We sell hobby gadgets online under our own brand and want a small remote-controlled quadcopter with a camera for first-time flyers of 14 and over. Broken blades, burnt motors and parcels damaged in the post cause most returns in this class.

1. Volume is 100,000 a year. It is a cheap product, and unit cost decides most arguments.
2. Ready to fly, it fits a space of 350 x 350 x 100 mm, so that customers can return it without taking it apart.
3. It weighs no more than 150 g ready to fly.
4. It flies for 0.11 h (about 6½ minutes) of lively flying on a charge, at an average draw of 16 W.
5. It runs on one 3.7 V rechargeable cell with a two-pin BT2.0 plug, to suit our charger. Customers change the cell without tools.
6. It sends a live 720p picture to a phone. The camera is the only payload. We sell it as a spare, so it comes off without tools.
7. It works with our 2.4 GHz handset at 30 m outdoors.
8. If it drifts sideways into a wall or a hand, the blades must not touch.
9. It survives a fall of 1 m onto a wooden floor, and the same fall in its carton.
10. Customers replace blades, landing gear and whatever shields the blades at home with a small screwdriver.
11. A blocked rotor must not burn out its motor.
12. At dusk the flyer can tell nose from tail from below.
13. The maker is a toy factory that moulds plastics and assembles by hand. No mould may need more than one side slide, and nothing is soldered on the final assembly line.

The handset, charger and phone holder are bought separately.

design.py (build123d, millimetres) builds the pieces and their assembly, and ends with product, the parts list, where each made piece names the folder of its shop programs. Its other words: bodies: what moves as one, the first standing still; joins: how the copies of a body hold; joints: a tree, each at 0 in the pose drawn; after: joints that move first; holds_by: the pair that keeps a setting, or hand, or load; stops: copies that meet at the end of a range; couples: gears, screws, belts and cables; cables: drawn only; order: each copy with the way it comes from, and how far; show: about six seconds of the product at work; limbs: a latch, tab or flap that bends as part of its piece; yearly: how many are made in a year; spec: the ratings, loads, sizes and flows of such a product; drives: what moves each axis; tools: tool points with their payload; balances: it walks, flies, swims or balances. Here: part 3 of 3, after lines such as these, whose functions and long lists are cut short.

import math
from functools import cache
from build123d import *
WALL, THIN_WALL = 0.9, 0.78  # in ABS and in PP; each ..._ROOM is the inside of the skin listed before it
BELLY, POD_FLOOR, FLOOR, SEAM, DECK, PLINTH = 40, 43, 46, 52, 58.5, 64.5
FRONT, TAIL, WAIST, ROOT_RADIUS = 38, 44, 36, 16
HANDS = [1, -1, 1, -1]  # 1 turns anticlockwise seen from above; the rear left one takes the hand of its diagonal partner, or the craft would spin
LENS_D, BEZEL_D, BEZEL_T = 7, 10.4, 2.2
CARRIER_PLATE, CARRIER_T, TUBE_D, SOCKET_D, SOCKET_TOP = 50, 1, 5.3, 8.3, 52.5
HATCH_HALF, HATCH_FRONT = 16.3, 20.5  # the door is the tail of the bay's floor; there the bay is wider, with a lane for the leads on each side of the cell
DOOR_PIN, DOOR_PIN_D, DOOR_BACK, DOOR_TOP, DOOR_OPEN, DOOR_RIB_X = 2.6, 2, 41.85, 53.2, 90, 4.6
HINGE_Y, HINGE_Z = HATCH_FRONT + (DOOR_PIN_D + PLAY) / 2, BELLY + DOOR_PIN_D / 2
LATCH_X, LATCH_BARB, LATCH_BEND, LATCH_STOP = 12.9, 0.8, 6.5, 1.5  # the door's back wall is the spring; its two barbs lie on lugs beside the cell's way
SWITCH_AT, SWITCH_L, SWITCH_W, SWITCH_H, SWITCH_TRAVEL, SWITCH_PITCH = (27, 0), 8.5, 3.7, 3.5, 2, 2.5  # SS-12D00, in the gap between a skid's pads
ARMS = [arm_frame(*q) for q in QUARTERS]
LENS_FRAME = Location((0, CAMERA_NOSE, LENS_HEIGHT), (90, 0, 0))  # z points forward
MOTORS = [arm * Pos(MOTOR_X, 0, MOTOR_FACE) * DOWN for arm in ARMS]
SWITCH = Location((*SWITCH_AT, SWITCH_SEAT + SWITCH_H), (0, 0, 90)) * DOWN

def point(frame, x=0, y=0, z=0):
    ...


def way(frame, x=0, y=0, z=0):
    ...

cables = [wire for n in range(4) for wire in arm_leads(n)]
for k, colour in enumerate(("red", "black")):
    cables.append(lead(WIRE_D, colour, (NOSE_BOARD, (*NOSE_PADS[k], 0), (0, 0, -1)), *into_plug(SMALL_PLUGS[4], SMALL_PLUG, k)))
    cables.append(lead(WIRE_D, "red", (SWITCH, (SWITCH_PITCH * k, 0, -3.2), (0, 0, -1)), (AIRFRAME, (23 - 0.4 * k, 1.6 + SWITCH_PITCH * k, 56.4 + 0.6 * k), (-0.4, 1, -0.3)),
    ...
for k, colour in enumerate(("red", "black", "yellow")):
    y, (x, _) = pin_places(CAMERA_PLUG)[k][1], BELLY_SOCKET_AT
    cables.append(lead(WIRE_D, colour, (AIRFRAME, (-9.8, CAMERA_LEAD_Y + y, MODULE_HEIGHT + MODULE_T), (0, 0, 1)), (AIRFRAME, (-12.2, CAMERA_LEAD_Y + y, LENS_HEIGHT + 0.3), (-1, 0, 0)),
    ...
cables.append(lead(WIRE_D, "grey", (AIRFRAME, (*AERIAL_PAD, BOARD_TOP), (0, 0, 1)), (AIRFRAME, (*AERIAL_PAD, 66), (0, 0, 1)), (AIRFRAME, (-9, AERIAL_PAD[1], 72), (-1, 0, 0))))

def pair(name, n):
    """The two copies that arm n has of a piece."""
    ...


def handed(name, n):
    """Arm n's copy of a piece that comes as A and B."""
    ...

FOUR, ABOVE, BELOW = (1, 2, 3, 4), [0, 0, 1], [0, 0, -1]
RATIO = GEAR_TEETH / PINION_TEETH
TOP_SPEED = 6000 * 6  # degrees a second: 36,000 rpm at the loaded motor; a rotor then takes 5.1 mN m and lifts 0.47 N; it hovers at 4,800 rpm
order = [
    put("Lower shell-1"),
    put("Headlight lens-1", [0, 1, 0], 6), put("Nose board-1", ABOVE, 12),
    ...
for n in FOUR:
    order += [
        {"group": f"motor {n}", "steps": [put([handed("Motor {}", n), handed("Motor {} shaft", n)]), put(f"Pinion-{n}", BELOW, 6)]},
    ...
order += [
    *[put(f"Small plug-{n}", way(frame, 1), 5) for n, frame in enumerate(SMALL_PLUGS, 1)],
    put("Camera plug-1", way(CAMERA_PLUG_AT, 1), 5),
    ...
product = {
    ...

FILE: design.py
    "joins": [  # the plugs hold by their friction locks; the cell lies on its rails between foam and door, and its pair of plugs on the pull tab
        *[join for n in FOUR for join in (
            [f"Main gear-{n}", f"Rotor shaft-{n}", "press"], [f"Collar-{n}", f"Rotor shaft-{n}", "press"], [f"Pinion-{n}", handed("Motor {} shaft", n), "press"],
            [handed("Motor {}", n), f"Motor carrier-{n}", "press"], *[[bush, f"Motor carrier-{n}", "press"] for bush in pair("Bush", n)],
            [handed("Propeller {}", n), f"Rotor shaft-{n}", "press"], [f"Pod cap-{n}", "Upper shell-1", "snap"],
            [f"Arm panel-{n}", "Upper shell-1", "glue"], [f"Motor socket-{n}", "Flight board-1", "solder"], [f"Motor plug-{n}", f"Motor socket-{n}", "press"])],
        *[join for n in range(1, 7) for join in ([f"Small socket-{n}", "Flight board-1", "solder"], [f"Small plug-{n}", f"Small socket-{n}", "press"])],
        ["Camera socket-1", "Flight board-1", "solder"], ["Camera plug-1", "Camera socket-1", "press"], ["Camera plug-2", "Belly socket-1", "press"],
        ["Headlight lens-1", "Lower shell-1", "glue"], ["Lens bezel-1", "Camera module-1", "glue"],
        ["Camera top-1", "Lower shell-1", "snap"], ["Cell pad-1", "Lower shell-1", "glue"],
        ["Battery plug-1", "Battery socket-1", "press"], ["Battery-1", "Lower shell-1", "rests"], *[[f"Battery {half}-1", "Battery-1", "rests"] for half in ("plug", "socket")],
    ],
    "joints": [
        *[{"name": f"rotor {n}", "type": "hinge", "on": "airframe", "moves": f"rotor {n}", "at": point(arm, z=CARRIER_PLATE), "axis": [0, 0, hand]} for n, arm, hand in zip(FOUR, ARMS, HANDS)],
        *[{"name": f"motor {n}", "type": "hinge", "on": "airframe", "moves": f"motor {n}", "at": point(motor), "axis": [0, 0, hand]} for n, motor, hand in zip(FOUR, MOTORS, HANDS)],
        {"name": "door", "type": "hinge", "on": "airframe", "moves": "door", "at": [0, HINGE_Y, HINGE_Z], "axis": [-1, 0, 0], "range": [0, DOOR_OPEN],
         "after": {"latch": LATCH_BEND}, "holds_by": ["Battery door-1", "Lower shell-1"]},
        {"name": "switch", "type": "slide", "on": "airframe", "moves": "switch", "at": point(SWITCH, z=SWITCH_H / 2), "axis": way(SWITCH, 1), "range": [0, SWITCH_TRAVEL],
         "holds_by": ["Switch lever-1", "Power switch-1"]},
    ],
    "limbs": [{"name": "latch", "of": "Battery door-1", "box": [[-HATCH_HALF, DOOR_BACK - WALL - 0.3, BELLY + WALL + 0.5], [HATCH_HALF, TAIL + 2, DOOR_TOP + 0.5]],
               "at": [0, DOOR_BACK - WALL / 2, BELLY + WALL], "axis": [1, 0, 0], "range": [0, LATCH_BEND]}],
    "stops": [{"joint": "door", "at": 0, "between": ["latch", "Upper shell-1"]}, {"joint": "door", "at": DOOR_OPEN, "between": ["Battery door-1", "Lower shell-1"]}],
    "couples": [{"follows": f"motor {n}", "drive": f"rotor {n}", "ratio": -RATIO, "between": [f"Pinion-{n}", f"Main gear-{n}"]} for n in FOUR],
    "drives": [{"joint": f"rotor {n}", "by": [handed("Motor {}", n), handed("Motor {} shaft", n)], "rated": 0.0035, "peak": 0.006, "speed": TOP_SPEED} for n in FOUR],
    "tools": [{"on": "Camera lens-1", "at": point(LENS_FRAME, z=BEZEL_T), "payload_kg": 0}],  # the camera is the only payload
    "balances": True,
    "cables": cables,
    "order": order,
    "show": [
        {"move": {"switch": SWITCH_TRAVEL}, "seconds": 0.5},
        {"light": True, "seconds": 0.5},
        {"move": {f"rotor {n}": 360 for n in FOUR}, "seconds": 1.2},
        {"move": {f"rotor {n}": 1800 for n in FOUR}, "seconds": 2, "steady": True},
        {"move": {f"rotor {n}": 2880 if n < 3 else 3600 for n in FOUR}, "seconds": 2, "steady": True},
    ],
    "spec": {"grams": 110, "volts": 3.7, "watts": 16, "run_hours": 0.11},
}
